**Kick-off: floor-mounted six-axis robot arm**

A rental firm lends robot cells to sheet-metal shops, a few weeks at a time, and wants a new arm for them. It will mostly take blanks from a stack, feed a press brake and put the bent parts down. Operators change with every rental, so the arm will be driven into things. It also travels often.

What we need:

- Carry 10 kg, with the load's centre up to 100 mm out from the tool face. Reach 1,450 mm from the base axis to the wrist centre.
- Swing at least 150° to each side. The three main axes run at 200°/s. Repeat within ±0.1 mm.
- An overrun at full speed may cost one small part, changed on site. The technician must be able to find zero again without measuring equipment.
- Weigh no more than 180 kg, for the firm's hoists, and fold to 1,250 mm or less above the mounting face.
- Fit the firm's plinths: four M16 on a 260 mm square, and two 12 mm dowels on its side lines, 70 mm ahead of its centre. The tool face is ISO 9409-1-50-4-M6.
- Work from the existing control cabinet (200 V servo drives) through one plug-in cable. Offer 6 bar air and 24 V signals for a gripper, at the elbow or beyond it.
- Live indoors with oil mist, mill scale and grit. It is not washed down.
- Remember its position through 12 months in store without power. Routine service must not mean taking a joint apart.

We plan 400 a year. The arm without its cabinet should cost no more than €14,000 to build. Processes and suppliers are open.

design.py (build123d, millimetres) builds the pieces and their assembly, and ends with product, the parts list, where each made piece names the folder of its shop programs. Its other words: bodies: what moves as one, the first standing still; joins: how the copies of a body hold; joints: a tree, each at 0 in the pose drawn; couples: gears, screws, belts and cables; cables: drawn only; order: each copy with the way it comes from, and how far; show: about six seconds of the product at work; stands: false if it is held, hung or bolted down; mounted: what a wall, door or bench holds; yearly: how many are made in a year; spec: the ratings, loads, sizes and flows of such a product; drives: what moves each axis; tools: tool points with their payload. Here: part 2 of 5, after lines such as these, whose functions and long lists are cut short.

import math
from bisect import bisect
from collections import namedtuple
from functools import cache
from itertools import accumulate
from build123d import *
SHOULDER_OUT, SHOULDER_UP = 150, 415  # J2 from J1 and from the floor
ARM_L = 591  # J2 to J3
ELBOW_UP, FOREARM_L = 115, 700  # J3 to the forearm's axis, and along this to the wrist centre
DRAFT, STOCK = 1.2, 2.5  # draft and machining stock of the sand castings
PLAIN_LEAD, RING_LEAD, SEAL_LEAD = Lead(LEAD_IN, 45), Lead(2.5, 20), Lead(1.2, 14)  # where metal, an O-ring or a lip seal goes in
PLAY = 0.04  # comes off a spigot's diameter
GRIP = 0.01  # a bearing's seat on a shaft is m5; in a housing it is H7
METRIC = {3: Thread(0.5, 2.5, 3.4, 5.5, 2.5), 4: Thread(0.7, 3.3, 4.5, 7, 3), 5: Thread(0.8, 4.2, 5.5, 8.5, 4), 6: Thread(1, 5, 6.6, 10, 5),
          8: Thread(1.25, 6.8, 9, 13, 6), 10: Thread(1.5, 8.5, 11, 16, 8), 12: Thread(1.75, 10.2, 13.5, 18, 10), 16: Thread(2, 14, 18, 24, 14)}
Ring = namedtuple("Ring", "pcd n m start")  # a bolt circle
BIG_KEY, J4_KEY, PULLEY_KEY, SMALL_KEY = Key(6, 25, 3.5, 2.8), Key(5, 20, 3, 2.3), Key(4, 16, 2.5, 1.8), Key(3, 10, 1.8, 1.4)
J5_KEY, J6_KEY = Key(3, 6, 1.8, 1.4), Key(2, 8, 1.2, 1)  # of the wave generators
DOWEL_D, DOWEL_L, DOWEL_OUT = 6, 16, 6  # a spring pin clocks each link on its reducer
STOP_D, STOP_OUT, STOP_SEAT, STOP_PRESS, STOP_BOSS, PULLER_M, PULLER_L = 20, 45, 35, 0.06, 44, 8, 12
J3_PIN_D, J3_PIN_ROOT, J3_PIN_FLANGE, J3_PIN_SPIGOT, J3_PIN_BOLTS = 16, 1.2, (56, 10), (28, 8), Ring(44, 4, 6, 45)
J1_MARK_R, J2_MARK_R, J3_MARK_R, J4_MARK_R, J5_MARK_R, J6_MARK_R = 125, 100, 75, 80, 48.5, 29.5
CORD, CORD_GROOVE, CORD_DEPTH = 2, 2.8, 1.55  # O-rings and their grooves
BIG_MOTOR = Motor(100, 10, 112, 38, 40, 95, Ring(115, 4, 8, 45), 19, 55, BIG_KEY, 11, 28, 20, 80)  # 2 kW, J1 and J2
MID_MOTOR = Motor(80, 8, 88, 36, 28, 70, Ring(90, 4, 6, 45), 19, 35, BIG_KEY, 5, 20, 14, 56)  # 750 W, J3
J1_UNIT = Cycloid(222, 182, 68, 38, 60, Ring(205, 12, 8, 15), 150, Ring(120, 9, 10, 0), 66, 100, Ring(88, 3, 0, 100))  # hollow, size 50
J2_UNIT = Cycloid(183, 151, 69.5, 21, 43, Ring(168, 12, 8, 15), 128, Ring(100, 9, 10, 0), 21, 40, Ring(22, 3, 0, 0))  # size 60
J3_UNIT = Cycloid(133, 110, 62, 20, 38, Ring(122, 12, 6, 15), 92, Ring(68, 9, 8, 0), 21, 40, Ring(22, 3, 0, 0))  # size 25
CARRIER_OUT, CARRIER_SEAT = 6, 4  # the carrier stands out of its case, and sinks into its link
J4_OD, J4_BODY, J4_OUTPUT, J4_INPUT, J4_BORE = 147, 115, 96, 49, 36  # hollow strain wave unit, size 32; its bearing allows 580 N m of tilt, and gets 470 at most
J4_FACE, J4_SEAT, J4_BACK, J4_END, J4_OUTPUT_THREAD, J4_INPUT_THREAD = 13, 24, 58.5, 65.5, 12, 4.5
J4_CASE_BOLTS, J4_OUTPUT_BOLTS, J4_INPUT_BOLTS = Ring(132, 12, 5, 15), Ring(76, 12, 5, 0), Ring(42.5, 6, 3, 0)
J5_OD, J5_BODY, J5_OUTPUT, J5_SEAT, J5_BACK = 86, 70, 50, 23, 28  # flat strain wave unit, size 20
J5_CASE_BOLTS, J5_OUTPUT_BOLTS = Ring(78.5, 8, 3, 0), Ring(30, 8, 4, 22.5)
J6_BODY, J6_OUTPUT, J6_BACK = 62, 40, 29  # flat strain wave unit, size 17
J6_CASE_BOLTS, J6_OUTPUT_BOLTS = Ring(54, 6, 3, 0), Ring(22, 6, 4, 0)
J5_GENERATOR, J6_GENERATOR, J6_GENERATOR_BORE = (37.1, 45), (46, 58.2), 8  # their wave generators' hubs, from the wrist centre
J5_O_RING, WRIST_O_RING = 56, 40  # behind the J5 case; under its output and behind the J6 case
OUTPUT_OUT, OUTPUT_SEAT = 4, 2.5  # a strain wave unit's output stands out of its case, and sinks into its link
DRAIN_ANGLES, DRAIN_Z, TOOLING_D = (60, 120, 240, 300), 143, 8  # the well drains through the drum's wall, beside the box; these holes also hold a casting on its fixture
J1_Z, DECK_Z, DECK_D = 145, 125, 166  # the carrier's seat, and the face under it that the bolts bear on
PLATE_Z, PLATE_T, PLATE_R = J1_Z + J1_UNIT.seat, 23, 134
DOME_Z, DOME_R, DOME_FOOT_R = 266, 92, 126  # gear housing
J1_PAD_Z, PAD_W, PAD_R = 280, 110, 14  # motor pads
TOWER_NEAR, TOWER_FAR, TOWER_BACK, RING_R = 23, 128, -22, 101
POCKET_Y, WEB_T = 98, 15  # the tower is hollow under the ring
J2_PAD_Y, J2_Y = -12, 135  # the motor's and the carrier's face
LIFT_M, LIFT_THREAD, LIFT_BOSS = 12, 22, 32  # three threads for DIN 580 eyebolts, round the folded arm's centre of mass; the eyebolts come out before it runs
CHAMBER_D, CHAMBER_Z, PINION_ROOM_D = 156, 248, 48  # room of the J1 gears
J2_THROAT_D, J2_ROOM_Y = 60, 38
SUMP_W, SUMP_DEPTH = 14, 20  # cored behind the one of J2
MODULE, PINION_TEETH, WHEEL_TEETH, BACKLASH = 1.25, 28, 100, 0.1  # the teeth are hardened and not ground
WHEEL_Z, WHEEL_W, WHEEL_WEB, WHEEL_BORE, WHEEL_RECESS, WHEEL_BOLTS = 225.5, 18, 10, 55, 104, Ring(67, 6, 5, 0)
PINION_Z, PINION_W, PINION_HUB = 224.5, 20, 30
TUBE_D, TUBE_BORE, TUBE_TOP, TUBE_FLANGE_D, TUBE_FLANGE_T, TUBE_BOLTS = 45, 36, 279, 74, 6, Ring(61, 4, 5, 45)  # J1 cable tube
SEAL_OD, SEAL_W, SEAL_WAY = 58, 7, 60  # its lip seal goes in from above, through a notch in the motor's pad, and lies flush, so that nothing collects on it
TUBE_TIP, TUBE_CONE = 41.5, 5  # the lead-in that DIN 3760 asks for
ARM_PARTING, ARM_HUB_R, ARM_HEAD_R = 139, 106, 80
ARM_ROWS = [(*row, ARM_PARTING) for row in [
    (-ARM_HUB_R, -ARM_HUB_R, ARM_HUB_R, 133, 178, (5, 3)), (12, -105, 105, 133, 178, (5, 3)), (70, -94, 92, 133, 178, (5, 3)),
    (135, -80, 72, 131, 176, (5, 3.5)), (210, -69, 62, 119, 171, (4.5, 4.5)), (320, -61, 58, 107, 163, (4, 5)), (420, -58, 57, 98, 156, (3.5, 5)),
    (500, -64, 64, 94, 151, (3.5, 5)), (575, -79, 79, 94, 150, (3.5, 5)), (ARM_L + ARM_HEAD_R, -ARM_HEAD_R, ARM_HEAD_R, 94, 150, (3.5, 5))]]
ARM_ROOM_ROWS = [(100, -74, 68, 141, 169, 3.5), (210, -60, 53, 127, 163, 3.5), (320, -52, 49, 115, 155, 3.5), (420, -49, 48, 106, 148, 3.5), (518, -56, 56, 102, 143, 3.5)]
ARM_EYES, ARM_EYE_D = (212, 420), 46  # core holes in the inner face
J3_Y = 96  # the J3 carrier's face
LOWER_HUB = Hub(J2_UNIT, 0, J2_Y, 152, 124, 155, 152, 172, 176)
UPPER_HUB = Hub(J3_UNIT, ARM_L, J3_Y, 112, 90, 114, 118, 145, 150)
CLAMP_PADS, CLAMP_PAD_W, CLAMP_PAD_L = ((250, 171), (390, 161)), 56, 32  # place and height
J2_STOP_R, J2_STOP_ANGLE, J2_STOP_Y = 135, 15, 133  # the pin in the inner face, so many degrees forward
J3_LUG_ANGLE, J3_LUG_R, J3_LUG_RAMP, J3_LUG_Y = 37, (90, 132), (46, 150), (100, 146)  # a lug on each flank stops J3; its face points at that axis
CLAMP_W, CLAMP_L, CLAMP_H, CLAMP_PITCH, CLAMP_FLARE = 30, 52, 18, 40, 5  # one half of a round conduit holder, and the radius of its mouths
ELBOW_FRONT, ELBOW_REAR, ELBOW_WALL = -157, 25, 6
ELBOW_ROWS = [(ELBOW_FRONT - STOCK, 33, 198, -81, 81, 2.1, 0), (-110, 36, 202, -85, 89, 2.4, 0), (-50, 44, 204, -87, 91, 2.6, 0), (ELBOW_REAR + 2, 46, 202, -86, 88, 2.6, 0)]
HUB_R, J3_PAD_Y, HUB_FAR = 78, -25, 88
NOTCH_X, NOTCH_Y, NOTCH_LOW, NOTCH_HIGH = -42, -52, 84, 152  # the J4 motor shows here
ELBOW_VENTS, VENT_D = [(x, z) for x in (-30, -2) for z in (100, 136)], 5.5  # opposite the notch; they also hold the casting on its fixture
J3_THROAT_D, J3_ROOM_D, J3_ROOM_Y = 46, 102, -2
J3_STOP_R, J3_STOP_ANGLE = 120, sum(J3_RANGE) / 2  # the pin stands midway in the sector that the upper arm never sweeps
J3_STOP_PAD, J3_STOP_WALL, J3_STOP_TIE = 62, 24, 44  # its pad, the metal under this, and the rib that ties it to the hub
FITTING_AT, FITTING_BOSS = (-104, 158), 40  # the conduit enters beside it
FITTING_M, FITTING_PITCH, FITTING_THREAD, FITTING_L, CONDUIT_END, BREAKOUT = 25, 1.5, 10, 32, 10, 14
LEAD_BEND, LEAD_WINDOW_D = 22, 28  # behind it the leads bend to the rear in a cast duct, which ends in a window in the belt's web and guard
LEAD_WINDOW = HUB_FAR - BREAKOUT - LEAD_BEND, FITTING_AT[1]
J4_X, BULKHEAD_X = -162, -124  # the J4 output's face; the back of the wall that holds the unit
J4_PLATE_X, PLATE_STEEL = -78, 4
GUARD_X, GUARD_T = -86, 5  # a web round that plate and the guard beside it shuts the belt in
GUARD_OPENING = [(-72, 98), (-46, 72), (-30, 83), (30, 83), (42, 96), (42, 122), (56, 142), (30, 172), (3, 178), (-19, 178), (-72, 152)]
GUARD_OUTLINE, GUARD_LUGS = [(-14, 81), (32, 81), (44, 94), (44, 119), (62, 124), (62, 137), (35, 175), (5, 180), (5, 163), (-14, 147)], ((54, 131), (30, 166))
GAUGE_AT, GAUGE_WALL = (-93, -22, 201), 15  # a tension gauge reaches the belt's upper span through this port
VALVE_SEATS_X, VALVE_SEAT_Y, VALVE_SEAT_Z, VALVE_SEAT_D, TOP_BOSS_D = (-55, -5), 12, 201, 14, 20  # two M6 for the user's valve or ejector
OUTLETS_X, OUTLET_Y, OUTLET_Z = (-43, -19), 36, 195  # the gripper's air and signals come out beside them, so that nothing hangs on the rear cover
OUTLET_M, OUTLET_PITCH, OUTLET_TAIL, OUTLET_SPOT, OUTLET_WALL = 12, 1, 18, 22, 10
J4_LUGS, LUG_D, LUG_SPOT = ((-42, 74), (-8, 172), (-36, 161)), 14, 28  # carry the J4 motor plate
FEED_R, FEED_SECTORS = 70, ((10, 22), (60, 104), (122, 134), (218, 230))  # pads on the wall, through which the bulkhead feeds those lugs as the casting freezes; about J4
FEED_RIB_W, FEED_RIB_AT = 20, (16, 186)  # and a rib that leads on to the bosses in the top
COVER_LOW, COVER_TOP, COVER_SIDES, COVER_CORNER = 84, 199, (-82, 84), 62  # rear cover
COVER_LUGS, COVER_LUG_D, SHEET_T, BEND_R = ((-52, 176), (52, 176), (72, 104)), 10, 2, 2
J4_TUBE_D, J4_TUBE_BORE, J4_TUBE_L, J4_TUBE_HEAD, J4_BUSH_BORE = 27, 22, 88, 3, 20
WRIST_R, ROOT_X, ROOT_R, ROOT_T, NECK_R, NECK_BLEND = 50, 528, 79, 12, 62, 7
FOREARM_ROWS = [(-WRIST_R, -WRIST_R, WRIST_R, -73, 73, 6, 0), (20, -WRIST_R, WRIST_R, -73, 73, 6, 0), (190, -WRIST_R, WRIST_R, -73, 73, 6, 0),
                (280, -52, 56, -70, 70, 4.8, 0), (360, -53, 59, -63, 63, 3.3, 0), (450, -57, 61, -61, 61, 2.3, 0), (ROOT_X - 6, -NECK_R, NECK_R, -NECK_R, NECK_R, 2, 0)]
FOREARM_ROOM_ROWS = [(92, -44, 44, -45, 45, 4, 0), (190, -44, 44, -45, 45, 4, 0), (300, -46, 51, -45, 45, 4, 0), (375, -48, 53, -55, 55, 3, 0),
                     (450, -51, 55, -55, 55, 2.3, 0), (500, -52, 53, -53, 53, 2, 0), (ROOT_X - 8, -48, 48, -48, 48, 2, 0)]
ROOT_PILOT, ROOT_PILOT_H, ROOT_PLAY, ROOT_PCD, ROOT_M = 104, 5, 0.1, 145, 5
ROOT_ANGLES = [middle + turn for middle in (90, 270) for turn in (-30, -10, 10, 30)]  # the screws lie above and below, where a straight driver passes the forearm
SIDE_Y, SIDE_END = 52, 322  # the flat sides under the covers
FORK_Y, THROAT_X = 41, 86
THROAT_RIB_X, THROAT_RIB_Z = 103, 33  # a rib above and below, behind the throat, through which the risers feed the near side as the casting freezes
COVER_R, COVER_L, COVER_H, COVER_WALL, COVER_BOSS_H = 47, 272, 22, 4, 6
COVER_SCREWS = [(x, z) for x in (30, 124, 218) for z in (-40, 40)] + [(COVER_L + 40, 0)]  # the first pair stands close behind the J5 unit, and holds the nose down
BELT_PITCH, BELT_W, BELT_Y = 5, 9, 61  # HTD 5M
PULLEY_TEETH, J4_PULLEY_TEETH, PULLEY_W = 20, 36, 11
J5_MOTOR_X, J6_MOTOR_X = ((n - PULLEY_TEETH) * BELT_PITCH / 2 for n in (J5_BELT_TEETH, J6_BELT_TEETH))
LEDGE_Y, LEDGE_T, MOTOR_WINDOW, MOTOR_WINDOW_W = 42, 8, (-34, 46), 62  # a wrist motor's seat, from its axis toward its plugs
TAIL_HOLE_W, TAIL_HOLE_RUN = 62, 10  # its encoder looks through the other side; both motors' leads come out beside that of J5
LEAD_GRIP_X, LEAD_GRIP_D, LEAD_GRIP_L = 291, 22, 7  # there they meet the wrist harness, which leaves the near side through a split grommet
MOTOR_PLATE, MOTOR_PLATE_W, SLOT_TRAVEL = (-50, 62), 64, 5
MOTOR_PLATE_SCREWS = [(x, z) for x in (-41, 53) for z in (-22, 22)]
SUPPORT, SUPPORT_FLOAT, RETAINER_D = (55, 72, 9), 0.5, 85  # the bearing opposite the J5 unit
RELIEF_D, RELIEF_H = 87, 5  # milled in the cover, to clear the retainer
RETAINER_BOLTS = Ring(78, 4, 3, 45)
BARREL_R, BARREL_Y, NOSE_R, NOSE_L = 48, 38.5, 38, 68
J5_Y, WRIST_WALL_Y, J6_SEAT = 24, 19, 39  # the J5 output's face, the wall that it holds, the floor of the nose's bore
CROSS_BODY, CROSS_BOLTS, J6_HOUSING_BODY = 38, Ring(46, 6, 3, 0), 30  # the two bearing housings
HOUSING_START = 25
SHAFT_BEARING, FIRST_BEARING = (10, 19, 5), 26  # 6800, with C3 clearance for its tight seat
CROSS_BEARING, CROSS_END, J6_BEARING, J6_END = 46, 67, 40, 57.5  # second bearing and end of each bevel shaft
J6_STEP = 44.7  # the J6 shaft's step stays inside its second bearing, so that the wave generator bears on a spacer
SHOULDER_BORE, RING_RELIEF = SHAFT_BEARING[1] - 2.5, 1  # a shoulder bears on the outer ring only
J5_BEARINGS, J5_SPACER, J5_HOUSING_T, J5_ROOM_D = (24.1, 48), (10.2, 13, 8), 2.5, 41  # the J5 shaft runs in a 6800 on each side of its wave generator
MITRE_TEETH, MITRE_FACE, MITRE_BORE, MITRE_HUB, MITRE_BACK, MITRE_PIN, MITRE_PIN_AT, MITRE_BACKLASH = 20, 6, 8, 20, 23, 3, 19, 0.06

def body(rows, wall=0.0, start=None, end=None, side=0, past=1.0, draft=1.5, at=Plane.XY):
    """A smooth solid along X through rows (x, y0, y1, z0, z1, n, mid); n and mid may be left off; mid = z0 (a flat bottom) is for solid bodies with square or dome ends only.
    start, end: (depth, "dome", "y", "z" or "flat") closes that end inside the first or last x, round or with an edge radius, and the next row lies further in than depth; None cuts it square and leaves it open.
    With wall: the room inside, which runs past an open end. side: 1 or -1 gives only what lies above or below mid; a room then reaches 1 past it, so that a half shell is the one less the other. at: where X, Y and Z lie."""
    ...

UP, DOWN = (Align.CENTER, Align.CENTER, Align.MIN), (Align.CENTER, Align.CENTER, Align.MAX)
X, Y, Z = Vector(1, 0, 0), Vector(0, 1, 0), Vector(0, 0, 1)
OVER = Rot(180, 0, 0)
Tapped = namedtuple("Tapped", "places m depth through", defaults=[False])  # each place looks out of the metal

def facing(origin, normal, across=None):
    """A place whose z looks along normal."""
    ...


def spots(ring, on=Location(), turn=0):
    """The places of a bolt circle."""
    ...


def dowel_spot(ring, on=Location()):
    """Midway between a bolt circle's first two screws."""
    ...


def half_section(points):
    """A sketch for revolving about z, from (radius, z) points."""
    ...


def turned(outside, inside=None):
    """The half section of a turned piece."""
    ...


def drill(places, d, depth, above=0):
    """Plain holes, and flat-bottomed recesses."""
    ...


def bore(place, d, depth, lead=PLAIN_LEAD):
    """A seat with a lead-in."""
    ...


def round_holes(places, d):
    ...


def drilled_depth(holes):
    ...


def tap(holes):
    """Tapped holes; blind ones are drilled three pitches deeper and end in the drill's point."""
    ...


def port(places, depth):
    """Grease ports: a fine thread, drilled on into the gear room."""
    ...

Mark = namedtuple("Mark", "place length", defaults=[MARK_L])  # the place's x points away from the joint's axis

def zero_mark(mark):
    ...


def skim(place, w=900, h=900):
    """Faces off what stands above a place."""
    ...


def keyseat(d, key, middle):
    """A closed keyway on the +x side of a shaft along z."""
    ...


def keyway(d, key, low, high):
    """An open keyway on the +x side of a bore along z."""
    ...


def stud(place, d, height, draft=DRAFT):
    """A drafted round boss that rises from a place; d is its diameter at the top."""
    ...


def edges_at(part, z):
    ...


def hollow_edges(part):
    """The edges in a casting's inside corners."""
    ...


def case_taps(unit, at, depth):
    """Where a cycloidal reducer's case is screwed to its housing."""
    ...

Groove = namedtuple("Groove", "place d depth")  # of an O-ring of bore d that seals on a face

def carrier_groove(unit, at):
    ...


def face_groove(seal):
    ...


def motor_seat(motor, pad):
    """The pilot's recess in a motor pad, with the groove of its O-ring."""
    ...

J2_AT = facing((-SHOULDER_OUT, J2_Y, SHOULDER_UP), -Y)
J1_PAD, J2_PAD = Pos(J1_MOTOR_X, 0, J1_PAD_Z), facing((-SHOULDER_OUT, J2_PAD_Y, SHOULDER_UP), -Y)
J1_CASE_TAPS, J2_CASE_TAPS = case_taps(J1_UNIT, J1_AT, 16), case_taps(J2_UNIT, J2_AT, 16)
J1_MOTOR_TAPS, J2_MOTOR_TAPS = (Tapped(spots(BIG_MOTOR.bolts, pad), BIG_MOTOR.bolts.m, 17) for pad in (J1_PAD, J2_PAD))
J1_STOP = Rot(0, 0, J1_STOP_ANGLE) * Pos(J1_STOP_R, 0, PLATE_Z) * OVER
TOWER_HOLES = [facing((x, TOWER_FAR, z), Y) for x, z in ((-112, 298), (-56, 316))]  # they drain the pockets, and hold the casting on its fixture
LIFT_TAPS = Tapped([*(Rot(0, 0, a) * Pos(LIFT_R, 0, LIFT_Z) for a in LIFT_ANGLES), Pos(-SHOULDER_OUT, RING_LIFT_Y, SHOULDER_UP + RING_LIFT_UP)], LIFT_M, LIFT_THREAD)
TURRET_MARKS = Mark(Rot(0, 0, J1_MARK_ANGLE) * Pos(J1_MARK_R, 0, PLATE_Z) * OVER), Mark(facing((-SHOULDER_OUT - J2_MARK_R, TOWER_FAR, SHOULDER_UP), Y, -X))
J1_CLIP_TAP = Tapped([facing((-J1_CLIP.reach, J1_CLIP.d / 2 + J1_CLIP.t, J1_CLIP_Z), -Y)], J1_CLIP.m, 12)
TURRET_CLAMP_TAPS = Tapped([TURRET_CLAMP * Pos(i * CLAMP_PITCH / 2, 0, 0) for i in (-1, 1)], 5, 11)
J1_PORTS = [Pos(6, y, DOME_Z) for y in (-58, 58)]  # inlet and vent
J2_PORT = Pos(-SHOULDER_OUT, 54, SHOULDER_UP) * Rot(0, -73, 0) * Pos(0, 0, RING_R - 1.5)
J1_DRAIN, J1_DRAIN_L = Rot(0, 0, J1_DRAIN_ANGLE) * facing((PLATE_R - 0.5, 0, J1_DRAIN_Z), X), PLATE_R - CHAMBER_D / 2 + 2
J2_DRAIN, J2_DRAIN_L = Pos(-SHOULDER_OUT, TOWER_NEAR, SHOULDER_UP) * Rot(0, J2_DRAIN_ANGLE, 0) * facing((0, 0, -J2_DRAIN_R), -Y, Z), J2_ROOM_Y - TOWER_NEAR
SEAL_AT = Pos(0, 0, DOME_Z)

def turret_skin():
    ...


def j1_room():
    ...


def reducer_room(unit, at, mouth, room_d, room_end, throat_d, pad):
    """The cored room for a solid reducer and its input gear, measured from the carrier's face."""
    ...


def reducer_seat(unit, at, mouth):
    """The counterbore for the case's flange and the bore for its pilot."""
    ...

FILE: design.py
@cache
def j2_room():
    with BuildPart() as room:
        add(reducer_room(J2_UNIT, J2_AT, J2_Y - TOWER_FAR - STOCK, J2_UNIT.pilot - 12, J2_Y - J2_ROOM_Y, J2_THROAT_D, J2_Y - J2_PAD_Y + STOCK))
        with BuildSketch(Plane(J2_DRAIN).offset(-J2_DRAIN_L)):  # the sump
            SlotCenterPoint((SUMP_W, 0), (0, 0), SUMP_W)
        extrude(amount=-SUMP_DEPTH)
    return room.part


def make_turret():
    with BuildPart() as turret:
        add(turret_skin())
        add([j1_room(), j2_room()], mode=Mode.SUBTRACT)
        skim(Pos(0, 0, PLATE_Z) * OVER)
        skim(facing((0, TOWER_FAR, SHOULDER_UP), Y))
        skim(J2_PAD, PAD_W + 2, PAD_W + 2)
        with BuildSketch(Plane(J1_PAD)):
            RectangleRounded(PAD_W + 4, PAD_W + 4, 10)
        extrude(amount=10, mode=Mode.SUBTRACT)
        bore(Pos(0, 0, PLATE_Z) * OVER, J1_UNIT.pilot, J1_UNIT.length + 1 - J1_UNIT.seat, RING_LEAD)
        bore(SEAL_AT, SEAL_OD, DOME_Z - CHAMBER_Z, SEAL_LEAD)
        reducer_seat(J2_UNIT, J2_AT, J2_Y - TOWER_FAR)
        for pad in (J1_PAD, J2_PAD):
            motor_seat(BIG_MOTOR, pad)
        for holes in (J1_CASE_TAPS, J2_CASE_TAPS, J1_MOTOR_TAPS, J2_MOTOR_TAPS, LIFT_TAPS, J1_CLIP_TAP, TURRET_CLAMP_TAPS):
            tap(holes)
        port(J1_PORTS, DOME_Z - CHAMBER_Z + 4)
        port([J2_PORT], RING_R - J2_UNIT.pilot / 2 + 10)
        port([J1_DRAIN], J1_DRAIN_L)
        port([J2_DRAIN], J2_DRAIN_L + 1)
        bore(J1_STOP, STOP_D, STOP_SEAT)
        drill(LIFT_TAPS.places, LIFT_BOSS + 2, 0, above=10)
        drill(TOWER_HOLES, TOOLING_D, TOWER_FAR - POCKET_Y + 1)
        for mark in TURRET_MARKS:
            zero_mark(mark)
    return turret.part


# ======== Upper arm: a hollow box of ductile iron with a hub at each end
ALONG_ARM = Plane((0, 0, 0), Z, Y)
CLAMP_SEATS = [facing((0, y, z), Y) for z, y in CLAMP_PADS]
ARM_VENTS = [facing((i * 16, LOWER_HUB.top, z), Y) for z in ARM_EYES for i in (-1, 1)]  # they also hold the casting on its fixture
ARM_CLAMP_TAPS = Tapped([seat * Pos(i * CLAMP_PITCH / 2, 0, 0) for seat in CLAMP_SEATS for i in (-1, 1)], 5, 18, True)
J2_STOP = Rot(0, -J2_STOP_ANGLE, 0) * facing((0, J2_STOP_Y, J2_STOP_R), -Y)
ARM_MARKS = Mark(facing((-J2_MARK_R, J2_Y - 2, 0), -Y, -X), 12), Mark(facing((J3_MARK_R, J3_Y, ARM_L), -Y), 19)


def carrier_at(hub):
    return facing((0, hub.face, hub.at), -Y)


def hub_holes(hub):
    return spots(hub.unit.bolts, carrier_at(hub) * OVER * Pos(0, 0, hub.floor - hub.face))


def hub_port(hub):
    """The grease port on a reducer's output side, under the cap."""
    return facing((0, hub.floor, hub.at), Y)


def cast_floor(hub):
    """A well is cast no deeper than the mould's parting."""
    return max(hub.floor + STOCK, ARM_PARTING + 1)


def cap_ring(hub):
    return Ring((hub.well_d + hub.cap_d) / 2, 4, 4, 45)


def cap_taps(hub):
    return Tapped(spots(cap_ring(hub), facing((0, hub.cap_seat, hub.at), Y)), 4, 8)


def j3_lugs():
    """Drafted both ways from the parting."""
    root, tip = (Vector(0, -r).rotate(Axis.Z, J3_LUG_ANGLE) for r in J3_LUG_R)
    with BuildPart() as lugs:
        for side, y in zip((-1, 1), J3_LUG_Y):
            with BuildSketch(Plane((0, ARM_PARTING, ARM_L), -side * X, side * Y)):
                Polygon((J3_LUG_RAMP[0], -J3_LUG_RAMP[1]), tip, root, (-root.X, root.Y), (-tip.X, tip.Y), (-J3_LUG_RAMP[0], -J3_LUG_RAMP[1]), align=None)
                fillet(vertices(), 5)
            extrude(amount=abs(y - ARM_PARTING), taper=DRAFT)
    return lugs.part


@cache
def arm_skin():
    with BuildPart() as skin:
        add(body(ARM_ROWS, start=(ARM_HUB_R, "z"), end=(ARM_HEAD_R, "z"), at=ALONG_ARM))
        for hub in (LOWER_HUB, UPPER_HUB):
            stud(carrier_at(hub) * Pos(0, 0, -4), hub.pad_d, CARRIER_SEAT + STOCK + 4, 10)
            with Locations(facing((0, cast_floor(hub), hub.at), Y)):  # the well for the carrier's screws
                Cone(hub.well_d / 2 - STOCK - 2, hub.well_d / 2 - STOCK, hub.top + 4 - cast_floor(hub), align=UP, mode=Mode.SUBTRACT)
        for seat in CLAMP_SEATS:
            with BuildSketch(Plane(seat).offset(STOCK - 13)):
                RectangleRounded(CLAMP_PAD_W + 4, CLAMP_PAD_L + 4, 8)
            extrude(amount=13, taper=8)
        fillet(hollow_edges(skin.part), 3)
        add(j3_lugs())
    return skin.part


@cache
def arm_room():
    with BuildPart() as room:
        add(body(ARM_ROOM_ROWS, start=(12, "flat"), end=(14, "flat"), at=ALONG_ARM))
        for z in ARM_EYES:
            with Locations(facing((0, ARM_PARTING, z), -Y)):
                Cylinder(ARM_EYE_D / 2, 55, align=UP)
        with BuildSketch(Plane(facing(J2_STOP.position, -Y))):  # solid round the stop pin
            SlotCenterPoint((0, -STOP_BOSS / 2), (0, 0), STOP_BOSS)
        extrude(amount=-STOP_SEAT - 10, mode=Mode.SUBTRACT)
    return room.part


def make_upper_arm():
    with BuildPart() as arm:
        add(arm_skin())
        add(arm_room(), mode=Mode.SUBTRACT)
        for hub in (LOWER_HUB, UPPER_HUB):
            pad, outer = carrier_at(hub) * Pos(0, 0, CARRIER_SEAT), facing((0, hub.cap_seat, hub.at), Y)
            drill([pad], hub.pad_d + 4, 0, above=5)
            bore(pad, hub.unit.carrier, CARRIER_SEAT)
            face_groove(carrier_groove(hub.unit, carrier_at(hub)))
            drill([outer], hub.cap_d + 1, 0, above=10)
            drill([outer], hub.well_d, hub.cap_seat - hub.floor)
            drill(hub_holes(hub), METRIC[hub.unit.bolts.m].clear, hub.floor - hub.face)
            drill([dowel_spot(hub.unit.bolts, carrier_at(hub) * OVER)], DOWEL_D, 0, above=hub.floor - hub.face)
            tap(cap_taps(hub))
            port([hub_port(hub)], hub.floor - hub.face)
        skim(facing((0, LOWER_HUB.top, 0), Y))  # the casting lies on this face while its seats are cut
        for seat in CLAMP_SEATS:
            skim(seat, CLAMP_PAD_W + 6, CLAMP_PAD_L + 6)
        tap(ARM_CLAMP_TAPS)
        drill(ARM_VENTS, VENT_D, 45)
        drill([J2_STOP], STOP_BOSS, 0, above=5)
        bore(J2_STOP, STOP_D, STOP_SEAT)
        for mark in ARM_MARKS:
            zero_mark(mark)
    return arm.part


# ======== Elbow housing: aluminium, a drum for J4 on a hub for J3
J3_AT, J3_PAD = facing((0, J3_Y, 0), -Y), facing((0, J3_PAD_Y, 0), -Y)
J4_AT = facing((J4_X, 0, ELBOW_UP), X)
J3_CASE_TAPS = case_taps(J3_UNIT, J3_AT, 14)
J3_MOTOR_TAPS = Tapped(spots(MID_MOTOR.bolts, J3_PAD), MID_MOTOR.bolts.m, 14)
J4_CASE_TAPS = Tapped(spots(J4_CASE_BOLTS, J4_AT * Pos(0, 0, J4_SEAT) * OVER), J4_CASE_BOLTS.m, BULKHEAD_X - J4_X - J4_SEAT, True)
J4_PLATE_TAPS = Tapped([facing((J4_PLATE_X, y, z), X) for y, z in J4_LUGS], 4, 9)
GUARD_TAPS = Tapped([facing((J4_PLATE_X, y, z), X) for y, z in GUARD_LUGS], 4, 9)
ELBOW_COVER_TAPS = Tapped([facing((ELBOW_REAR, y, z), X) for y, z in COVER_LUGS], 4, 9)
J3_STOP_Y = HUB_FAR - J3_PIN_FLANGE[1]
J3_STOP = Rot(0, -J3_STOP_ANGLE, 0) * facing((0, J3_STOP_Y, J3_STOP_R), Y, -Z)  # x points at the hub
J3_STOP_TAPS = Tapped(spots(J3_PIN_BOLTS, J3_STOP), J3_PIN_BOLTS.m, 15)
OUTLET_SEATS = [Pos(x, OUTLET_Y, OUTLET_Z) for x in OUTLETS_X]
FITTING, FITTING_WALL = facing((FITTING_AT[0], HUB_FAR, FITTING_AT[1]), Y), 26
GAUGE_PORT, VALVE_TAPS = Pos(*GAUGE_AT), Tapped([Pos(x, VALVE_SEAT_Y, VALVE_SEAT_Z) for x in VALVE_SEATS_X], 6, 10)
ELBOW_MARKS = Mark(facing((J3_MARK_R, HUB_FAR, 0), Y)), Mark(facing((ELBOW_FRONT, 0, ELBOW_UP + J4_MARK_R), -X, Z))
ELBOW_VENT_HOLES = [facing((x, HUB_FAR, z), Y) for x, z in ELBOW_VENTS]
J3_PORT = Pos(0, 18, 0) * Rot(0, 120, 0) * Pos(0, 0, HUB_R)


def elbow_hub():
    with BuildPart() as hub:
        revolve(half_section([(0, J3_PAD_Y - STOCK), (HUB_R - 6, J3_PAD_Y - STOCK), (HUB_R, J3_PAD_Y + 4), (HUB_R + 0.6, 0), (HUB_R - 1.2, HUB_FAR + STOCK), (0, HUB_FAR + STOCK)]), Axis.Z)
    return hub.part.moved(facing((0, 0, 0), Y))


def stop_rib():
    """Ties the stop's pad to the hub."""
    with BuildSketch() as rib:
        Rectangle(J3_STOP_R - HUB_R + 8, J3_STOP_TIE, align=(Align.MIN, Align.CENTER))
    return rib.sketch


@cache
def elbow_skin():
    with BuildPart() as skin:
        add(body(ELBOW_ROWS, at=Plane.XZ))
        add(elbow_hub())
        stud(FITTING * Pos(0, 0, -34), FITTING_BOSS, 34 + STOCK, 3)
        fillet(hollow_edges(skin.part), 6)
        parting = J3_STOP * Pos(0, 0, -J3_STOP_Y)  # the stop's boss and rib rise from the parting
        stud(parting, J3_STOP_PAD - 2, J3_STOP_Y + STOCK)
        extrude(parting * stop_rib(), amount=J3_STOP_Y - 2, taper=DRAFT)
    return skin.part


@cache
def elbow_room():
    seat = J4_X + J4_SEAT
    with BuildPart() as room:
        add(body(ELBOW_ROWS, ELBOW_WALL, past=30, at=Plane.XZ))
        with Locations((BULKHEAD_X, 0, ELBOW_UP)):
            Box(200, 300, 300, align=(Align.MAX, Align.CENTER, Align.CENTER), mode=Mode.SUBTRACT)
        with BuildSketch(Plane.XZ.offset(-NOTCH_Y)):
            with Locations((NOTCH_X, NOTCH_LOW)):
                RectangleRounded(ELBOW_REAR + 30 - NOTCH_X, NOTCH_HIGH - NOTCH_LOW, 12, align=(Align.MIN, Align.MIN))
        extrude(amount=55)
        with BuildPart(mode=Mode.SUBTRACT):  # what stands in the room
            add(elbow_hub())
            with Locations(J3_STOP):
                Cylinder(J3_STOP_PAD / 2 + ELBOW_WALL, 2 * J3_STOP_WALL)
            extrude(J3_STOP * stop_rib(), amount=-J3_STOP_WALL)
            with BuildSketch(Plane.XY.offset(OUTLET_Z - OUTLET_WALL)):
                SlotCenterPoint((sum(OUTLETS_X) / 2, OUTLET_Y), (OUTLETS_X[0], OUTLET_Y), OUTLET_SPOT + 8)
            extrude(amount=2 * OUTLET_WALL)
            for place, depth in ((GAUGE_PORT, GAUGE_WALL), *((seat, drilled_depth(VALVE_TAPS) + 5) for seat in VALVE_TAPS.places)):
                with Locations(place):
                    Cylinder(TOP_BOSS_D / 2, depth, align=DOWN)
            with BuildSketch(Plane.YZ.offset(GUARD_X)):
                with Locations((0, ELBOW_UP)):
                    Rectangle(200, 200)
                with BuildSketch(mode=Mode.SUBTRACT):
                    Polygon(*GUARD_OPENING, align=None)
                    fillet(vertices(), 6)
                round_holes([Pos(LEAD_WINDOW)], LEAD_WINDOW_D)
            extrude(amount=GUARD_T)
            with BuildSketch(Plane.YZ.offset(BULKHEAD_X)):  # the leads' duct
                for d, mode in ((LEAD_WINDOW_D + 2 * GUARD_T, Mode.ADD), (LEAD_WINDOW_D, Mode.SUBTRACT)):
                    SlotCenterPoint(Vector(LEAD_WINDOW) + X * LEAD_BEND, LEAD_WINDOW, d, mode=mode)
            extrude(amount=GUARD_X + GUARD_T - BULKHEAD_X)
            for lugs, d, start, end in ((J4_LUGS + GUARD_LUGS, LUG_D, J4_X + J4_BACK + 6, J4_PLATE_X + STOCK), (COVER_LUGS, COVER_LUG_D, ELBOW_REAR - 16, ELBOW_REAR + 2)):
                with BuildSketch(Plane.YZ.offset(start)):
                    for y, z in lugs:
                        out = Vector(y, z - ELBOW_UP).normalized()
                        SlotCenterPoint(Vector(y, z) + out * 16, (y, z), d)
                extrude(amount=end - start)
            with BuildSketch(Plane((BULKHEAD_X, 0, ELBOW_UP), Y, X)):  # the feed pads stay clear of the J4 case's screws
                for first, last in FEED_SECTORS:
                    with BuildLine():
                        inner, outer = (CenterArc((0, 0), r, first, last - first) for r in (FEED_R, FEED_R + 25))
                        for end in (0, 1):
                            Line(inner @ end, outer @ end)
                    make_face()
                fillet(vertices(), 3)
            extrude(amount=GUARD_X + 1 - BULKHEAD_X)
            with BuildSketch(Plane.YZ.offset(GUARD_X)):  # the feed rib
                with Locations(FEED_RIB_AT):
                    RectangleRounded(FEED_RIB_W, 20, 3, align=(Align.CENTER, Align.MIN))
            extrude(amount=VALVE_SEATS_X[1] - GUARD_X)
        with Locations(facing((ELBOW_FRONT - STOCK, 0, ELBOW_UP), X)):  # the J4 unit's seat
            Cylinder(J4_OD / 2 + 1 - STOCK, seat - ELBOW_FRONT, align=UP)
            Cylinder(J4_BODY / 2 - STOCK, BULKHEAD_X - ELBOW_FRONT + 6, align=UP)
        with Locations(facing((BULKHEAD_X, 0, ELBOW_UP), X)):  # the stop's pad and the duct stay clear of it
            Cylinder(J4_BODY / 2 + STOCK, J4_X + J4_BACK + 2 - BULKHEAD_X, align=UP)
        stud(FITTING * Pos(0, 0, -FITTING_WALL), FITTING_M - 3 * STOCK, FITTING_WALL + STOCK)  # the fitting's hole is cored
    return room.part


@cache
def j3_room():
    return reducer_room(J3_UNIT, J3_AT, J3_Y - HUB_FAR - STOCK, J3_ROOM_D, J3_Y - J3_ROOM_Y, J3_THROAT_D, J3_Y - J3_PAD_Y + STOCK)


def make_elbow_housing():
    with BuildPart() as elbow:
        add(elbow_skin())
        add([elbow_room(), j3_room()], mode=Mode.SUBTRACT)
        front = facing((ELBOW_FRONT, 0, ELBOW_UP), -X)
        skim(front)
        skim(facing((0, HUB_FAR, 0), Y))
        with BuildSketch(Plane(J3_PAD)):  # the J3 motor's seat
            RectangleRounded(MID_MOTOR.frame + 12, MID_MOTOR.frame + 4, 10)
        extrude(amount=20, mode=Mode.SUBTRACT)
        with BuildSketch(Plane.YZ.offset(ELBOW_REAR)):  # the cover's seat
            with Locations((0, COVER_LOW - 4)):
                Rectangle(300, 200, align=(Align.CENTER, Align.MIN))
        extrude(amount=10, mode=Mode.SUBTRACT)
        drill(J4_PLATE_TAPS.places + GUARD_TAPS.places, LUG_SPOT, 0, above=STOCK + 1)
        bore(front, J4_OD + 2, J4_X + J4_SEAT - ELBOW_FRONT)
        bore(J4_AT * Pos(0, 0, J4_SEAT) * OVER, J4_BODY, BULKHEAD_X - J4_X - J4_SEAT + 1)
        reducer_seat(J3_UNIT, J3_AT, J3_Y - HUB_FAR)
        motor_seat(MID_MOTOR, J3_PAD)
        drill([J3_STOP], J3_STOP_PAD, 0, above=15)
        bore(J3_STOP, J3_PIN_SPIGOT[0], J3_PIN_SPIGOT[1] + 1)
        for holes in (J3_CASE_TAPS, J3_MOTOR_TAPS, J3_STOP_TAPS, J4_CASE_TAPS, J4_PLATE_TAPS, GUARD_TAPS, ELBOW_COVER_TAPS, VALVE_TAPS):
            tap(holes)
        drill([FITTING], FITTING_M, FITTING_WALL)
        drill(ELBOW_VENT_HOLES, VENT_D, 14)
        port([J3_PORT], HUB_R - J3_ROOM_D / 2 + 4)
        port([GAUGE_PORT], GAUGE_WALL + 1)
        drill(VALVE_TAPS.places, VALVE_SEAT_D, 0, above=5)
        drill(OUTLET_SEATS, OUTLET_SPOT, 0, above=10)
        drill(OUTLET_SEATS, OUTLET_M, OUTLET_WALL)
        for mark in ELBOW_MARKS:
            zero_mark(mark)
    return elbow.part


# ======== Forearm: aluminium, a tube that ends in the wrist's fork
FAR_SIDE, NEAR_SIDE = facing((0, SIDE_Y, 0), Y), facing((0, -SIDE_Y, 0), -Y)
ROOT_AT = facing((ROOT_X, 0, 0), X)
J5_AT = facing((0, J5_Y, 0), Y)
J5_LEDGE, J6_LEDGE = facing((J5_MOTOR_X, LEDGE_Y, 0), Y, -X), facing((J6_MOTOR_X, -LEDGE_Y, 0), -Y)  # x points toward the motor's plugs
J5_CASE_TAPS = Tapped(spots(J5_CASE_BOLTS, J5_AT * Pos(0, 0, J5_SEAT)), J5_CASE_BOLTS.m, J5_Y + J5_SEAT - FORK_Y, True)
RETAINER_TAPS = Tapped(spots(RETAINER_BOLTS, NEAR_SIDE), RETAINER_BOLTS.m, SIDE_Y - FORK_Y, True)
ROOT_SCREWS, ROOT_PIN = [Rot(0, 0, a) * Pos(ROOT_PCD / 2, 0, 0) for a in ROOT_ANGLES], Pos(ROOT_PCD / 2, 0, 0)
ROOT_HOLES, ROOT_DOWEL = [ROOT_AT * p for p in ROOT_SCREWS], ROOT_AT * ROOT_PIN
LEAD_GRIP = NEAR_SIDE * Pos(LEAD_GRIP_X, 0)
FOREARM_MARK = Mark(facing((0, -SIDE_Y, J5_MARK_R), -Y, Z), SIDE_Y - FORK_Y + 1)


def cover_taps(side):
    places = [side * Pos(x, z) for x, z in COVER_SCREWS]
    return Tapped(places[:2], 4, SIDE_Y - FORK_Y, True), Tapped(places[2:], 4, 7.5)


def ledge_taps(ledge):
    return Tapped([ledge * Pos(x, z) for x, z in MOTOR_PLATE_SCREWS], 4, 10, True)


def motor_window(stock=0):
    with BuildSketch() as window:
        with Locations((sum(MOTOR_WINDOW) / 2, 0)):
            RectangleRounded(MOTOR_WINDOW[1] - MOTOR_WINDOW[0] - 2 * stock, MOTOR_WINDOW_W - 2 * stock, 6)
    return window.sketch


def tail_hole(wider=0):
    with BuildSketch() as hole:
        with Locations((TAIL_HOLE_RUN / 2, 0)):
            SlotCenterToCenter(TAIL_HOLE_RUN, TAIL_HOLE_W + wider)
    return hole.sketch

@cache
def forearm_skin():
    with BuildPart() as skin:
        add(body(FOREARM_ROWS, start=(WRIST_R, "z"), draft=DRAFT, at=Plane.XZ))
        with BuildSketch():  # the sides are flat under the covers
            Polygon((-60, SIDE_Y + 2), (SIDE_END, SIDE_Y + 2), (SIDE_END + 60, 80), (-60, 80), align=None)
            mirror(about=Plane.XZ)
        extrude(amount=80, both=True, mode=Mode.SUBTRACT)
        with BuildPart() as flange:
            with Locations(facing((ROOT_X - ROOT_T - 4, 0, 0), X)):
                Cylinder(ROOT_R, ROOT_T + 4 + STOCK + 2, align=UP)
            with BuildSketch():  # its two faces have draft
                r = ROOT_R + 4
                lean = r * math.tan(math.radians(1))
                Polygon((ROOT_X - ROOT_T - 3, 0), (ROOT_X - ROOT_T - 3 + lean, -r), (ROOT_X + 3 - lean, -r), (ROOT_X + 3, 0), (ROOT_X + 3 - lean, r), (ROOT_X - ROOT_T - 3 + lean, r), align=None)
            extrude(amount=r, both=True, mode=Mode.INTERSECT)
        with Locations(facing((ROOT_X - ROOT_T - NECK_BLEND, 0, 0), X)):  # the screws' seat runs out in this cone, and leaves no square edge
            Cone(NECK_R - 2, NECK_R - 2 + NECK_BLEND, NECK_BLEND, align=UP)
    return skin.part


@cache
def forearm_room():
    with BuildPart() as room:
        add(body(FOREARM_ROOM_ROWS, start=(8, "flat"), at=Plane.XZ))
        with Locations(facing((ROOT_X - 20, 0, 0), X)):
            Cylinder(ROOT_PILOT / 2 - 2, 50, align=UP)
        with BuildPart(mode=Mode.SUBTRACT):  # ledges for the motor plates, and bosses for the covers' last screws
            for ledge in (J5_LEDGE, J6_LEDGE):
                with Locations(ledge * Pos(sum(MOTOR_WINDOW) / 2, 0, -LEDGE_T)):
                    Box(MOTOR_WINDOW[1] - MOTOR_WINDOW[0] + 32, MOTOR_WINDOW_W + 14, 20, align=UP)
            for side in (FAR_SIDE, NEAR_SIDE):
                stud(side * Pos(*COVER_SCREWS[-1]) * OVER, 12, 14, 8)
            with BuildSketch(Plane.XZ):  # the feed ribs
                with Locations((THROAT_RIB_X, THROAT_RIB_Z)):
                    RectangleRounded(THROAT_RIB_X - THROAT_X, 20, 4, align=(Align.MAX, Align.MIN))
                mirror(about=Plane.XZ)
            extrude(amount=SIDE_Y, both=True)
        for ledge in (J5_LEDGE, J6_LEDGE):
            extrude(ledge * Pos(0, 0, -12) * motor_window(STOCK), amount=12 + SIDE_Y + 2 - LEDGE_Y)
            extrude(ledge * Pos(0, 0, -LEDGE_Y - SIDE_Y - 2) * tail_hole(), amount=SIDE_Y + 2 - 30)
    return room.part


@cache
def fork_room():
    with BuildPart() as room:
        with BuildSketch():
            with Locations((THROAT_X, 0)):
                RectangleRounded(THROAT_X + 90, 2 * FORK_Y, 10, align=(Align.MAX, Align.CENTER))
        extrude(amount=WRIST_R + 25, both=True)
        with Locations(facing((0, 0, 0), Y)):
            Cylinder(J5_BODY / 2 - 4, 2 * (SIDE_Y + 2))
    return room.part


def make_forearm():
    with BuildPart() as forearm:
        add(forearm_skin())
        add([forearm_room(), fork_room()], mode=Mode.SUBTRACT)
        for side in (FAR_SIDE, NEAR_SIDE):
            skim(side * Pos(SIDE_END - 200, 0), 400)
            for holes in cover_taps(side):
                tap(holes)
        skim(ROOT_AT)
        with BuildSketch(Plane(ROOT_AT).offset(-ROOT_T)):  # the screws' heads bear on the flange's back
            Circle(ROOT_R + 1)
            Circle(NECK_R + 1.5, mode=Mode.SUBTRACT)
        extrude(amount=-4, mode=Mode.SUBTRACT)
        bore(ROOT_AT, ROOT_PILOT, ROOT_PILOT_H + 0.5)
        drill(ROOT_HOLES, METRIC[ROOT_M].clear, ROOT_T)
        drill([ROOT_DOWEL], DOWEL_D, ROOT_T)
        drill([FAR_SIDE], J5_OD + 1, SIDE_Y - J5_Y - J5_SEAT)  # the J5 unit's seat
        bore(J5_AT * Pos(0, 0, J5_SEAT), J5_BODY, 10)
        bore(NEAR_SIDE, SUPPORT[1], SUPPORT[2])
        drill([NEAR_SIDE], J5_BODY, 15)  # bored in line with the J5 unit's seat
        for ledge in (J5_LEDGE, J6_LEDGE):
            with BuildSketch(Plane(ledge)):
                with Locations((sum(MOTOR_PLATE) / 2, 0)):
                    RectangleRounded(MOTOR_PLATE[1] - MOTOR_PLATE[0] + SLOT_TRAVEL + 1, MOTOR_PLATE_W + 1, 6)
            extrude(amount=12, mode=Mode.SUBTRACT)
            extrude(ledge * motor_window(), amount=-LEDGE_T - 1, mode=Mode.SUBTRACT)
            tap(ledge_taps(ledge))
        tap(J5_CASE_TAPS)
        tap(RETAINER_TAPS)
        bore(LEAD_GRIP, LEAD_GRIP_D, LEAD_GRIP_L + 3)
        zero_mark(FOREARM_MARK)
    return forearm.part


# ======== Forearm cover: a cast shell over a belt; one piece serves both sides
COVER_STOCK, COVER_SINK = 1.5, 8  # on its rim, and the counterbores of its screws
COVER_ROWS = [(x, -COVER_R, COVER_R, -COVER_H, COVER_H, 5, -COVER_STOCK) for x in (-COVER_R, 20, COVER_L - 20, COVER_L + COVER_R)]
COVER_ENDS = dict(start=(COVER_R, "z"), end=(COVER_R, "z"))
COVER_HOLES = [Pos(x, y, COVER_BOSS_H) for x, y in COVER_SCREWS]


@cache
def cover_skin():
    return body(COVER_ROWS, side=1, **COVER_ENDS)


@cache
def cover_room():
    with BuildPart() as room:
        add(body(COVER_ROWS, COVER_WALL, side=1, **COVER_ENDS))
        with Locations(*[Pos(x, y, -4) for x, y in COVER_SCREWS]):  # bosses
            Cone(5.5, 6.5, COVER_H + 4, align=UP, mode=Mode.SUBTRACT)
    return room.part


def make_forearm_cover():
    with BuildPart() as cover:
        add(cover_skin())
        add(cover_room(), mode=Mode.SUBTRACT)
        skim(OVER)
        drill([OVER], RELIEF_D, RELIEF_H)
        drill(COVER_HOLES, COVER_SINK, 0, above=COVER_H)
        drill(COVER_HOLES, METRIC[4].clear, COVER_BOSS_H)
    return cover.part


# ======== Wrist body: aluminium, a barrel on J5 with a nose on J6
WRIST_NEAR, WRIST_FAR, NOSE_AT = facing((0, -BARREL_Y, 0), -Y), facing((0, BARREL_Y, 0), Y), Pos(0, 0, -NOSE_L) * OVER
J5_OUTPUT_HOLES = spots(J5_OUTPUT_BOLTS, facing((0, WRIST_WALL_Y, 0), -Y))
CROSS_TAPS = Tapped(spots(CROSS_BOLTS, WRIST_NEAR), CROSS_BOLTS.m, 8)
J6_CASE_TAPS = Tapped(spots(J6_CASE_BOLTS, Pos(0, 0, -J6_SEAT) * OVER), J6_CASE_BOLTS.m, 9)
WRIST_PORTS = [facing((i * BARREL_R, 0, 0), i * X) for i in (-1, 1)]
J5_OUTPUT_GROOVE = Groove(J5_AT, WRIST_O_RING, CORD_DEPTH)
WRIST_MARKS = Mark(facing((-J5_MARK_R, -BARREL_Y, 0), -Y, -X)), Mark(facing((-J6_MARK_R, 0, -NOSE_L), -Z, -X), 4)


@cache
def wrist_skin():
    side = BARREL_Y + STOCK
    with BuildPart() as skin:
        revolve(half_section([(0, -side), (BARREL_R - 0.8, -side), (BARREL_R + 0.2, 0), (BARREL_R - 0.8, side), (0, side)]).moved(Rot(0, 90, 0) * Rot(90, 0, 0)), Axis.Y)
        with BuildSketch(Plane.XY.offset(-NOSE_L - STOCK - 1)):
            Circle(NOSE_R)
        extrude(amount=NOSE_L + STOCK + 1)
        with BuildSketch(Plane.YZ):  # the nose's end has draft
            Polygon((0, -NOSE_L - STOCK), (50, -NOSE_L - STOCK + 1), (50, -NOSE_L - 9), (-50, -NOSE_L - 9), (-50, -NOSE_L - STOCK + 1), align=None)
        extrude(amount=50, both=True, mode=Mode.SUBTRACT)
        fillet(hollow_edges(skin.part), 5)
    return skin.part


@cache
def wrist_room():
    side = BARREL_Y + STOCK
    with BuildPart() as room:
        with Locations(facing((0, WRIST_WALL_Y - STOCK, 0), -Y)):
            Cylinder(CROSS_BODY / 2 - STOCK, side + WRIST_WALL_Y - STOCK, align=UP)
        with Locations(OVER):
            Cylinder(J6_HOUSING_BODY / 2 - STOCK, NOSE_L, align=UP)
        with Locations(Pos(0, 0, -J6_SEAT - STOCK) * OVER):
            Cylinder(J6_BODY / 2 - STOCK, NOSE_L - J6_SEAT + 1, align=UP)
    return room.part


def make_wrist_body():
    with BuildPart() as wrist:
        add(wrist_skin())
        add(wrist_room(), mode=Mode.SUBTRACT)
        for place in (WRIST_NEAR, WRIST_FAR, NOSE_AT):
            skim(place)
        drill([WRIST_FAR], J5_BODY + 2, BARREL_Y - J5_Y - OUTPUT_SEAT)
        bore(J5_AT * Pos(0, 0, OUTPUT_SEAT), J5_OUTPUT, OUTPUT_SEAT)
        bore(WRIST_NEAR, CROSS_BODY, BARREL_Y + WRIST_WALL_Y, RING_LEAD)
        drill(J5_OUTPUT_HOLES, METRIC[J5_OUTPUT_BOLTS.m].clear, J5_Y - WRIST_WALL_Y)
        bore(NOSE_AT, J6_BODY, NOSE_L - J6_SEAT)
        bore(Pos(0, 0, -J6_SEAT) * OVER, J6_HOUSING_BODY, J6_SEAT - 10, RING_LEAD)
        tap(CROSS_TAPS)
        tap(J6_CASE_TAPS)
        port(WRIST_PORTS, BARREL_R - CROSS_BODY / 2 + 2)
        drill([J5_AT], SHOULDER_BORE, RING_RELIEF)
        face_groove(J5_OUTPUT_GROOVE)
        for mark in WRIST_MARKS:
            zero_mark(mark)
    return wrist.part


# ======== Turned pieces, all along z. Steps are (diameter, from, to)
def spur_outline(teeth):
    """Involute teeth, 20 degrees, with a tooth on +x."""
    pitch_r = MODULE * teeth / 2
    base_r, tip_r, root_r = pitch_r * math.cos(math.radians(20)), pitch_r + MODULE, pitch_r - 1.25 * MODULE

    def flank(r, side, tooth, wider=0.0):
        involute = lambda at: math.tan(a := math.acos(min(base_r / at, 1))) - a
        half = (math.pi * MODULE / 2 - BACKLASH) / (2 * pitch_r) + involute(pitch_r) - involute(r) + wider / r
        turn = 2 * math.pi * tooth / teeth + side * half
        return r * math.cos(turn), r * math.sin(turn)

    toe_r, toe = root_r + 0.3 * MODULE, 0.22 * MODULE
    with BuildSketch() as outline:
        with BuildLine():
            for k in range(teeth):
                Line(flank(root_r, -1, k, toe), flank(toe_r, -1, k))
                ThreePointArc(flank(toe_r, -1, k), flank(pitch_r, -1, k), flank(tip_r, -1, k))
                RadiusArc(flank(tip_r, -1, k), flank(tip_r, 1, k), -tip_r)
                ThreePointArc(flank(tip_r, 1, k), flank(pitch_r, 1, k), flank(toe_r, 1, k))
                Polyline(flank(toe_r, 1, k), flank(root_r, 1, k, toe), flank(root_r, -1, k + 1, toe))
        make_face()
    return outline.sketch


PINION_L = J1_PAD_Z - BIG_MOTOR.collar - PINION_Z
PINION_STEPS = [(MODULE * (PINION_TEETH + 2), 0, PINION_W), (PINION_HUB, PINION_W, PINION_L)], [(BIG_MOTOR.shaft, 0, PINION_L)]
WHEEL_STEPS = [(MODULE * (WHEEL_TEETH + 2), 0, WHEEL_W)], [(WHEEL_BORE, 0, WHEEL_WEB), (WHEEL_RECESS, WHEEL_WEB, WHEEL_W)]
WHEEL_FILLET = 1.2  # against cracks in the quench
WHEEL_HOLES = spots(WHEEL_BOLTS, Pos(0, 0, WHEEL_WEB))


def cut_teeth(teeth, width):
    """Takes the gaps out of a turned blank."""
    with BuildSketch() as gaps:
        Circle(MODULE * (teeth / 2 + 3))
        add(spur_outline(teeth), mode=Mode.SUBTRACT)
    extrude(gaps.sketch, amount=width, mode=Mode.SUBTRACT)


def make_j1_pinion():
    with BuildPart() as pinion:
        revolve(turned(*PINION_STEPS), Axis.Z)
        cut_teeth(PINION_TEETH, PINION_W)
        keyway(BIG_MOTOR.shaft, BIG_KEY, 0, PINION_L)
    return pinion.part


def make_j1_wheel():
    with BuildPart() as wheel:
        revolve(turned(*WHEEL_STEPS), Axis.Z)
        fillet(max(edges_at(wheel.part, WHEEL_WEB), key=lambda edge: edge.length), WHEEL_FILLET)
        cut_teeth(WHEEL_TEETH, WHEEL_W)
        drill(WHEEL_HOLES, METRIC[WHEEL_BOLTS.m].clear, WHEEL_WEB)
    return wheel.part


TUBE_GROOVE_Z, TUBE_L = 9, TUBE_TOP - DECK_Z
TUBE_STEPS = [(TUBE_FLANGE_D, -TUBE_FLANGE_T, 0), (TUBE_D - PLAY, 0, TUBE_L - TUBE_CONE), (TUBE_TIP, TUBE_L, TUBE_L)], [(TUBE_BORE, -TUBE_FLANGE_T, TUBE_L)]
TUBE_HOLES = spots(TUBE_BOLTS, Pos(0, 0, -TUBE_FLANGE_T) * OVER)


def groove(d, root_d, low, width):
    """A ring groove in a shaft."""
    revolve(half_section([(root_d / 2, low), (d / 2 + 1, low), (d / 2 + 1, low + width), (root_d / 2, low + width)]), Axis.Z, mode=Mode.SUBTRACT)


def make_j1_cable_tube():
    with BuildPart() as tube:
        revolve(turned(*TUBE_STEPS), Axis.Z)
        groove(TUBE_D, TUBE_D - 2 * CORD_DEPTH, TUBE_GROOVE_Z, CORD_GROOVE)
        drill(TUBE_HOLES, METRIC[TUBE_BOLTS.m].clear, TUBE_FLANGE_T)
    return tube.part


J4_FLANGE_T = FOREARM_L + J4_X - ROOT_X
J4_WEB = J4_FLANGE_T + ROOT_PILOT_H
J4_FLANGE_STEPS = [(2 * ROOT_R, -OUTPUT_SEAT, J4_FLANGE_T), (ROOT_PILOT - ROOT_PLAY, J4_FLANGE_T, J4_WEB)], [(J4_OUTPUT, -OUTPUT_SEAT, 0), (J4_TUBE_D, 0, J4_WEB)]
J4_FLANGE_HOLES = spots(J4_OUTPUT_BOLTS, Pos(0, 0, J4_WEB))
J4_FLANGE_TAPS = Tapped([Pos(0, 0, J4_FLANGE_T) * p for p in ROOT_SCREWS], ROOT_M, J4_FLANGE_T + OUTPUT_SEAT, True)
J4_FLANGE_DOWEL = Pos(0, 0, J4_FLANGE_T) * OVER * ROOT_PIN
J4_FLANGE_MARK = Mark(facing((0, -J4_MARK_R, J4_FLANGE_T), Z, -Y), J4_FLANGE_TAPS.depth + 1)
J4_TUBE_STEPS = [(J4_TUBE_D - 0.8, -J4_TUBE_L, 0), (J4_TUBE_D - 1.5 * PLAY, 0, J4_WEB), (J4_TUBE_D + 6, J4_WEB, J4_WEB + J4_TUBE_HEAD)], [(J4_TUBE_BORE, -J4_TUBE_L, J4_WEB + J4_TUBE_HEAD)]


def make_j4_flange():
    with BuildPart() as flange:
        revolve(turned(*J4_FLANGE_STEPS), Axis.Z)
        drill(J4_FLANGE_HOLES, METRIC[J4_OUTPUT_BOLTS.m].clear, J4_WEB)
        drill([J4_FLANGE_DOWEL], DOWEL_D, 0, above=J4_FLANGE_T + OUTPUT_SEAT)
        tap(J4_FLANGE_TAPS)
        zero_mark(J4_FLANGE_MARK)
    return flange.part


def make_j4_cable_tube():
    with BuildPart() as tube:
        revolve(turned(*J4_TUBE_STEPS), Axis.Z)
    return tube.part


BELT_LAND, BELT_BACK = 0.572, 1.168  # HTD 5M: from the pitch line
BELT_TOOTH = [(0.58, 1.942), (1.069, 1.608), (1.436, 0.969), (1.8, 0)]
GROOVE_DEPTH, GROOVE_R, GROOVE_FLARE = 2.16, 1.55, 12


def pitch_radius(teeth):
    return teeth * BELT_PITCH / (2 * math.pi)


def pulley_d(teeth):
    return 2 * (pitch_radius(teeth) - BELT_LAND)


def cut_grooves(teeth, low, width):
    """Round-bottomed belt grooves, with one on +x."""
    centre, flare = pulley_d(teeth) / 2 - GROOVE_DEPTH + GROOVE_R, math.radians(GROOVE_FLARE)
    side = Vector(centre - GROOVE_R * math.sin(flare), GROOVE_R * math.cos(flare))
    mouth = side + Vector(math.cos(flare), math.sin(flare)) * 1.5
    with BuildSketch() as one:
        with BuildLine():
            ThreePointArc(side, (centre - GROOVE_R, 0), (side.X, -side.Y))
            Polyline((side.X, -side.Y), (mouth.X, -mouth.Y), mouth, side)
        make_face()
    with BuildSketch(Plane.XY.offset(low)) as grooves:
        with PolarLocations(0, teeth):
            add(one.sketch)
    extrude(grooves.sketch, amount=width, mode=Mode.SUBTRACT)


SHAFT_D = SHAFT_BEARING[0]
WRIST_PULLEY_STEPS = [(pulley_d(PULLEY_TEETH), 0, PULLEY_W)], [(SHAFT_D, 0, PULLEY_W)]
PULLEY_SET_TAP = Tapped([facing((-pulley_d(PULLEY_TEETH) / 2, 0, PULLEY_W / 2), -X)], 4, pulley_d(PULLEY_TEETH) / 2 - 3, True)
J4_PULLEY_SINK = 2
J4_PULLEY_STEPS = [(pulley_d(J4_PULLEY_TEETH), 0, PULLEY_W)], [(J4_INPUT, 0, J4_PULLEY_SINK), (J4_BORE, J4_PULLEY_SINK, PULLEY_W)]
J4_PULLEY_HOLES = spots(J4_INPUT_BOLTS, Pos(0, 0, PULLEY_W))


def make_wrist_pulley():
    with BuildPart() as pulley:
        revolve(turned(*WRIST_PULLEY_STEPS), Axis.Z)
        cut_grooves(PULLEY_TEETH, 0, PULLEY_W)
        keyway(SHAFT_D, SMALL_KEY, 0, PULLEY_W)
        tap(PULLEY_SET_TAP)
    return pulley.part


def make_j4_pulley():
    with BuildPart() as pulley:
        revolve(turned(*J4_PULLEY_STEPS), Axis.Z)
        cut_grooves(J4_PULLEY_TEETH, 0, PULLEY_W)
        drill(J4_PULLEY_HOLES, METRIC[J4_INPUT_BOLTS.m].clear, PULLEY_W)
    return pulley.part


CLIP_GROOVE, CLIP_SLOT, COLLAR_D = 9.6, 1.1, 12.5  # DIN 471, 10 x 1
GEAR_END = (MITRE_BORE - PLAY / 2, 10.5, MITRE_BACK), (COLLAR_D, MITRE_BACK, FIRST_BEARING)  # of a bevel shaft, from the wrist centre: the gear's seat and a collar; two bearings follow
CROSS_PAST = CROSS_BEARING + SHAFT_BEARING[2] + CLIP_SLOT


def end_key(d, end, key=SMALL_KEY):
    return d, key, end - 1 - key.length / 2


Shaft = namedtuple("Shaft", "steps clip keys geared", defaults=[True])  # clip: where its circlip's groove starts; keys: diameter, key and middle of each; geared: drilled for a mitre gear's pin
CROSS_SHAFT_SIZES = Shaft([*GEAR_END, (SHAFT_D + GRIP, FIRST_BEARING, CROSS_PAST), (SHAFT_D - PLAY, CROSS_PAST, CROSS_END)], CROSS_BEARING + SHAFT_BEARING[2], [end_key(SHAFT_D, CROSS_END)])
J6_SHAFT_SIZES = Shaft([*GEAR_END, (SHAFT_D + GRIP, FIRST_BEARING, J6_STEP), (J6_GENERATOR_BORE - PLAY / 2, J6_STEP, J6_END)], None, [end_key(J6_GENERATOR_BORE, J6_END, J6_KEY)])
J6_SPACERS = (SHAFT_D + 0.1, FIRST_BEARING + SHAFT_BEARING[2], J6_BEARING), (J6_GENERATOR_BORE + 0.1, J6_BEARING + SHAFT_BEARING[2], J6_GENERATOR[0])  # bore, from and to: behind each inner ring
J5_PAST = J5_BEARINGS[1] + SHAFT_BEARING[2] + 1
J5_SHAFT_SIZES = Shaft([(SHAFT_D + GRIP, J5_BEARINGS[0], J5_GENERATOR[1]), (COLLAR_D, J5_GENERATOR[1], J5_BEARINGS[1]), (SHAFT_D + GRIP, J5_BEARINGS[1], J5_PAST), (SHAFT_D - PLAY, J5_PAST, CROSS_END)],
                       None, [end_key(SHAFT_D, CROSS_END), (SHAFT_D, J5_KEY, sum(J5_GENERATOR) / 2)], False)
J6_END_TAP = Tapped([Pos(0, 0, J6_END)], 3, 8)


def wrist_shaft(sizes, end_tap=None):
    with BuildPart() as shaft:
        revolve(turned(sizes.steps), Axis.Z)
        for key in sizes.keys:
            keyseat(*key)
        if sizes.clip:
            groove(SHAFT_D, CLIP_GROOVE, sizes.clip, CLIP_SLOT)
        if sizes.geared:
            drill([facing((MITRE_BORE, 0, MITRE_PIN_AT), X)], MITRE_PIN, 2 * MITRE_BORE)
        if end_tap:
            tap(end_tap)
    return shaft.part


def make_cross_shaft():
    return wrist_shaft(CROSS_SHAFT_SIZES)


def make_j6_shaft():
    return wrist_shaft(J6_SHAFT_SIZES, end_tap=J6_END_TAP)


def make_j5_shaft():  # its collar, the wave generator and a spacer fill the room between the two bearings
    return wrist_shaft(J5_SHAFT_SIZES)


FIRST_SHOULDER = FIRST_BEARING + SHAFT_BEARING[2]


def bearing_seats(second, end, *between):
    return [(SHAFT_BEARING[1], HOUSING_START, FIRST_SHOULDER), (SHOULDER_BORE, FIRST_SHOULDER, between[0][1] if between else second), *between, (SHAFT_BEARING[1], second, end)]


JOURNAL_Y, CROSS_SINK = SIDE_Y - SUPPORT[2] - SUPPORT_FLOAT, 4.5
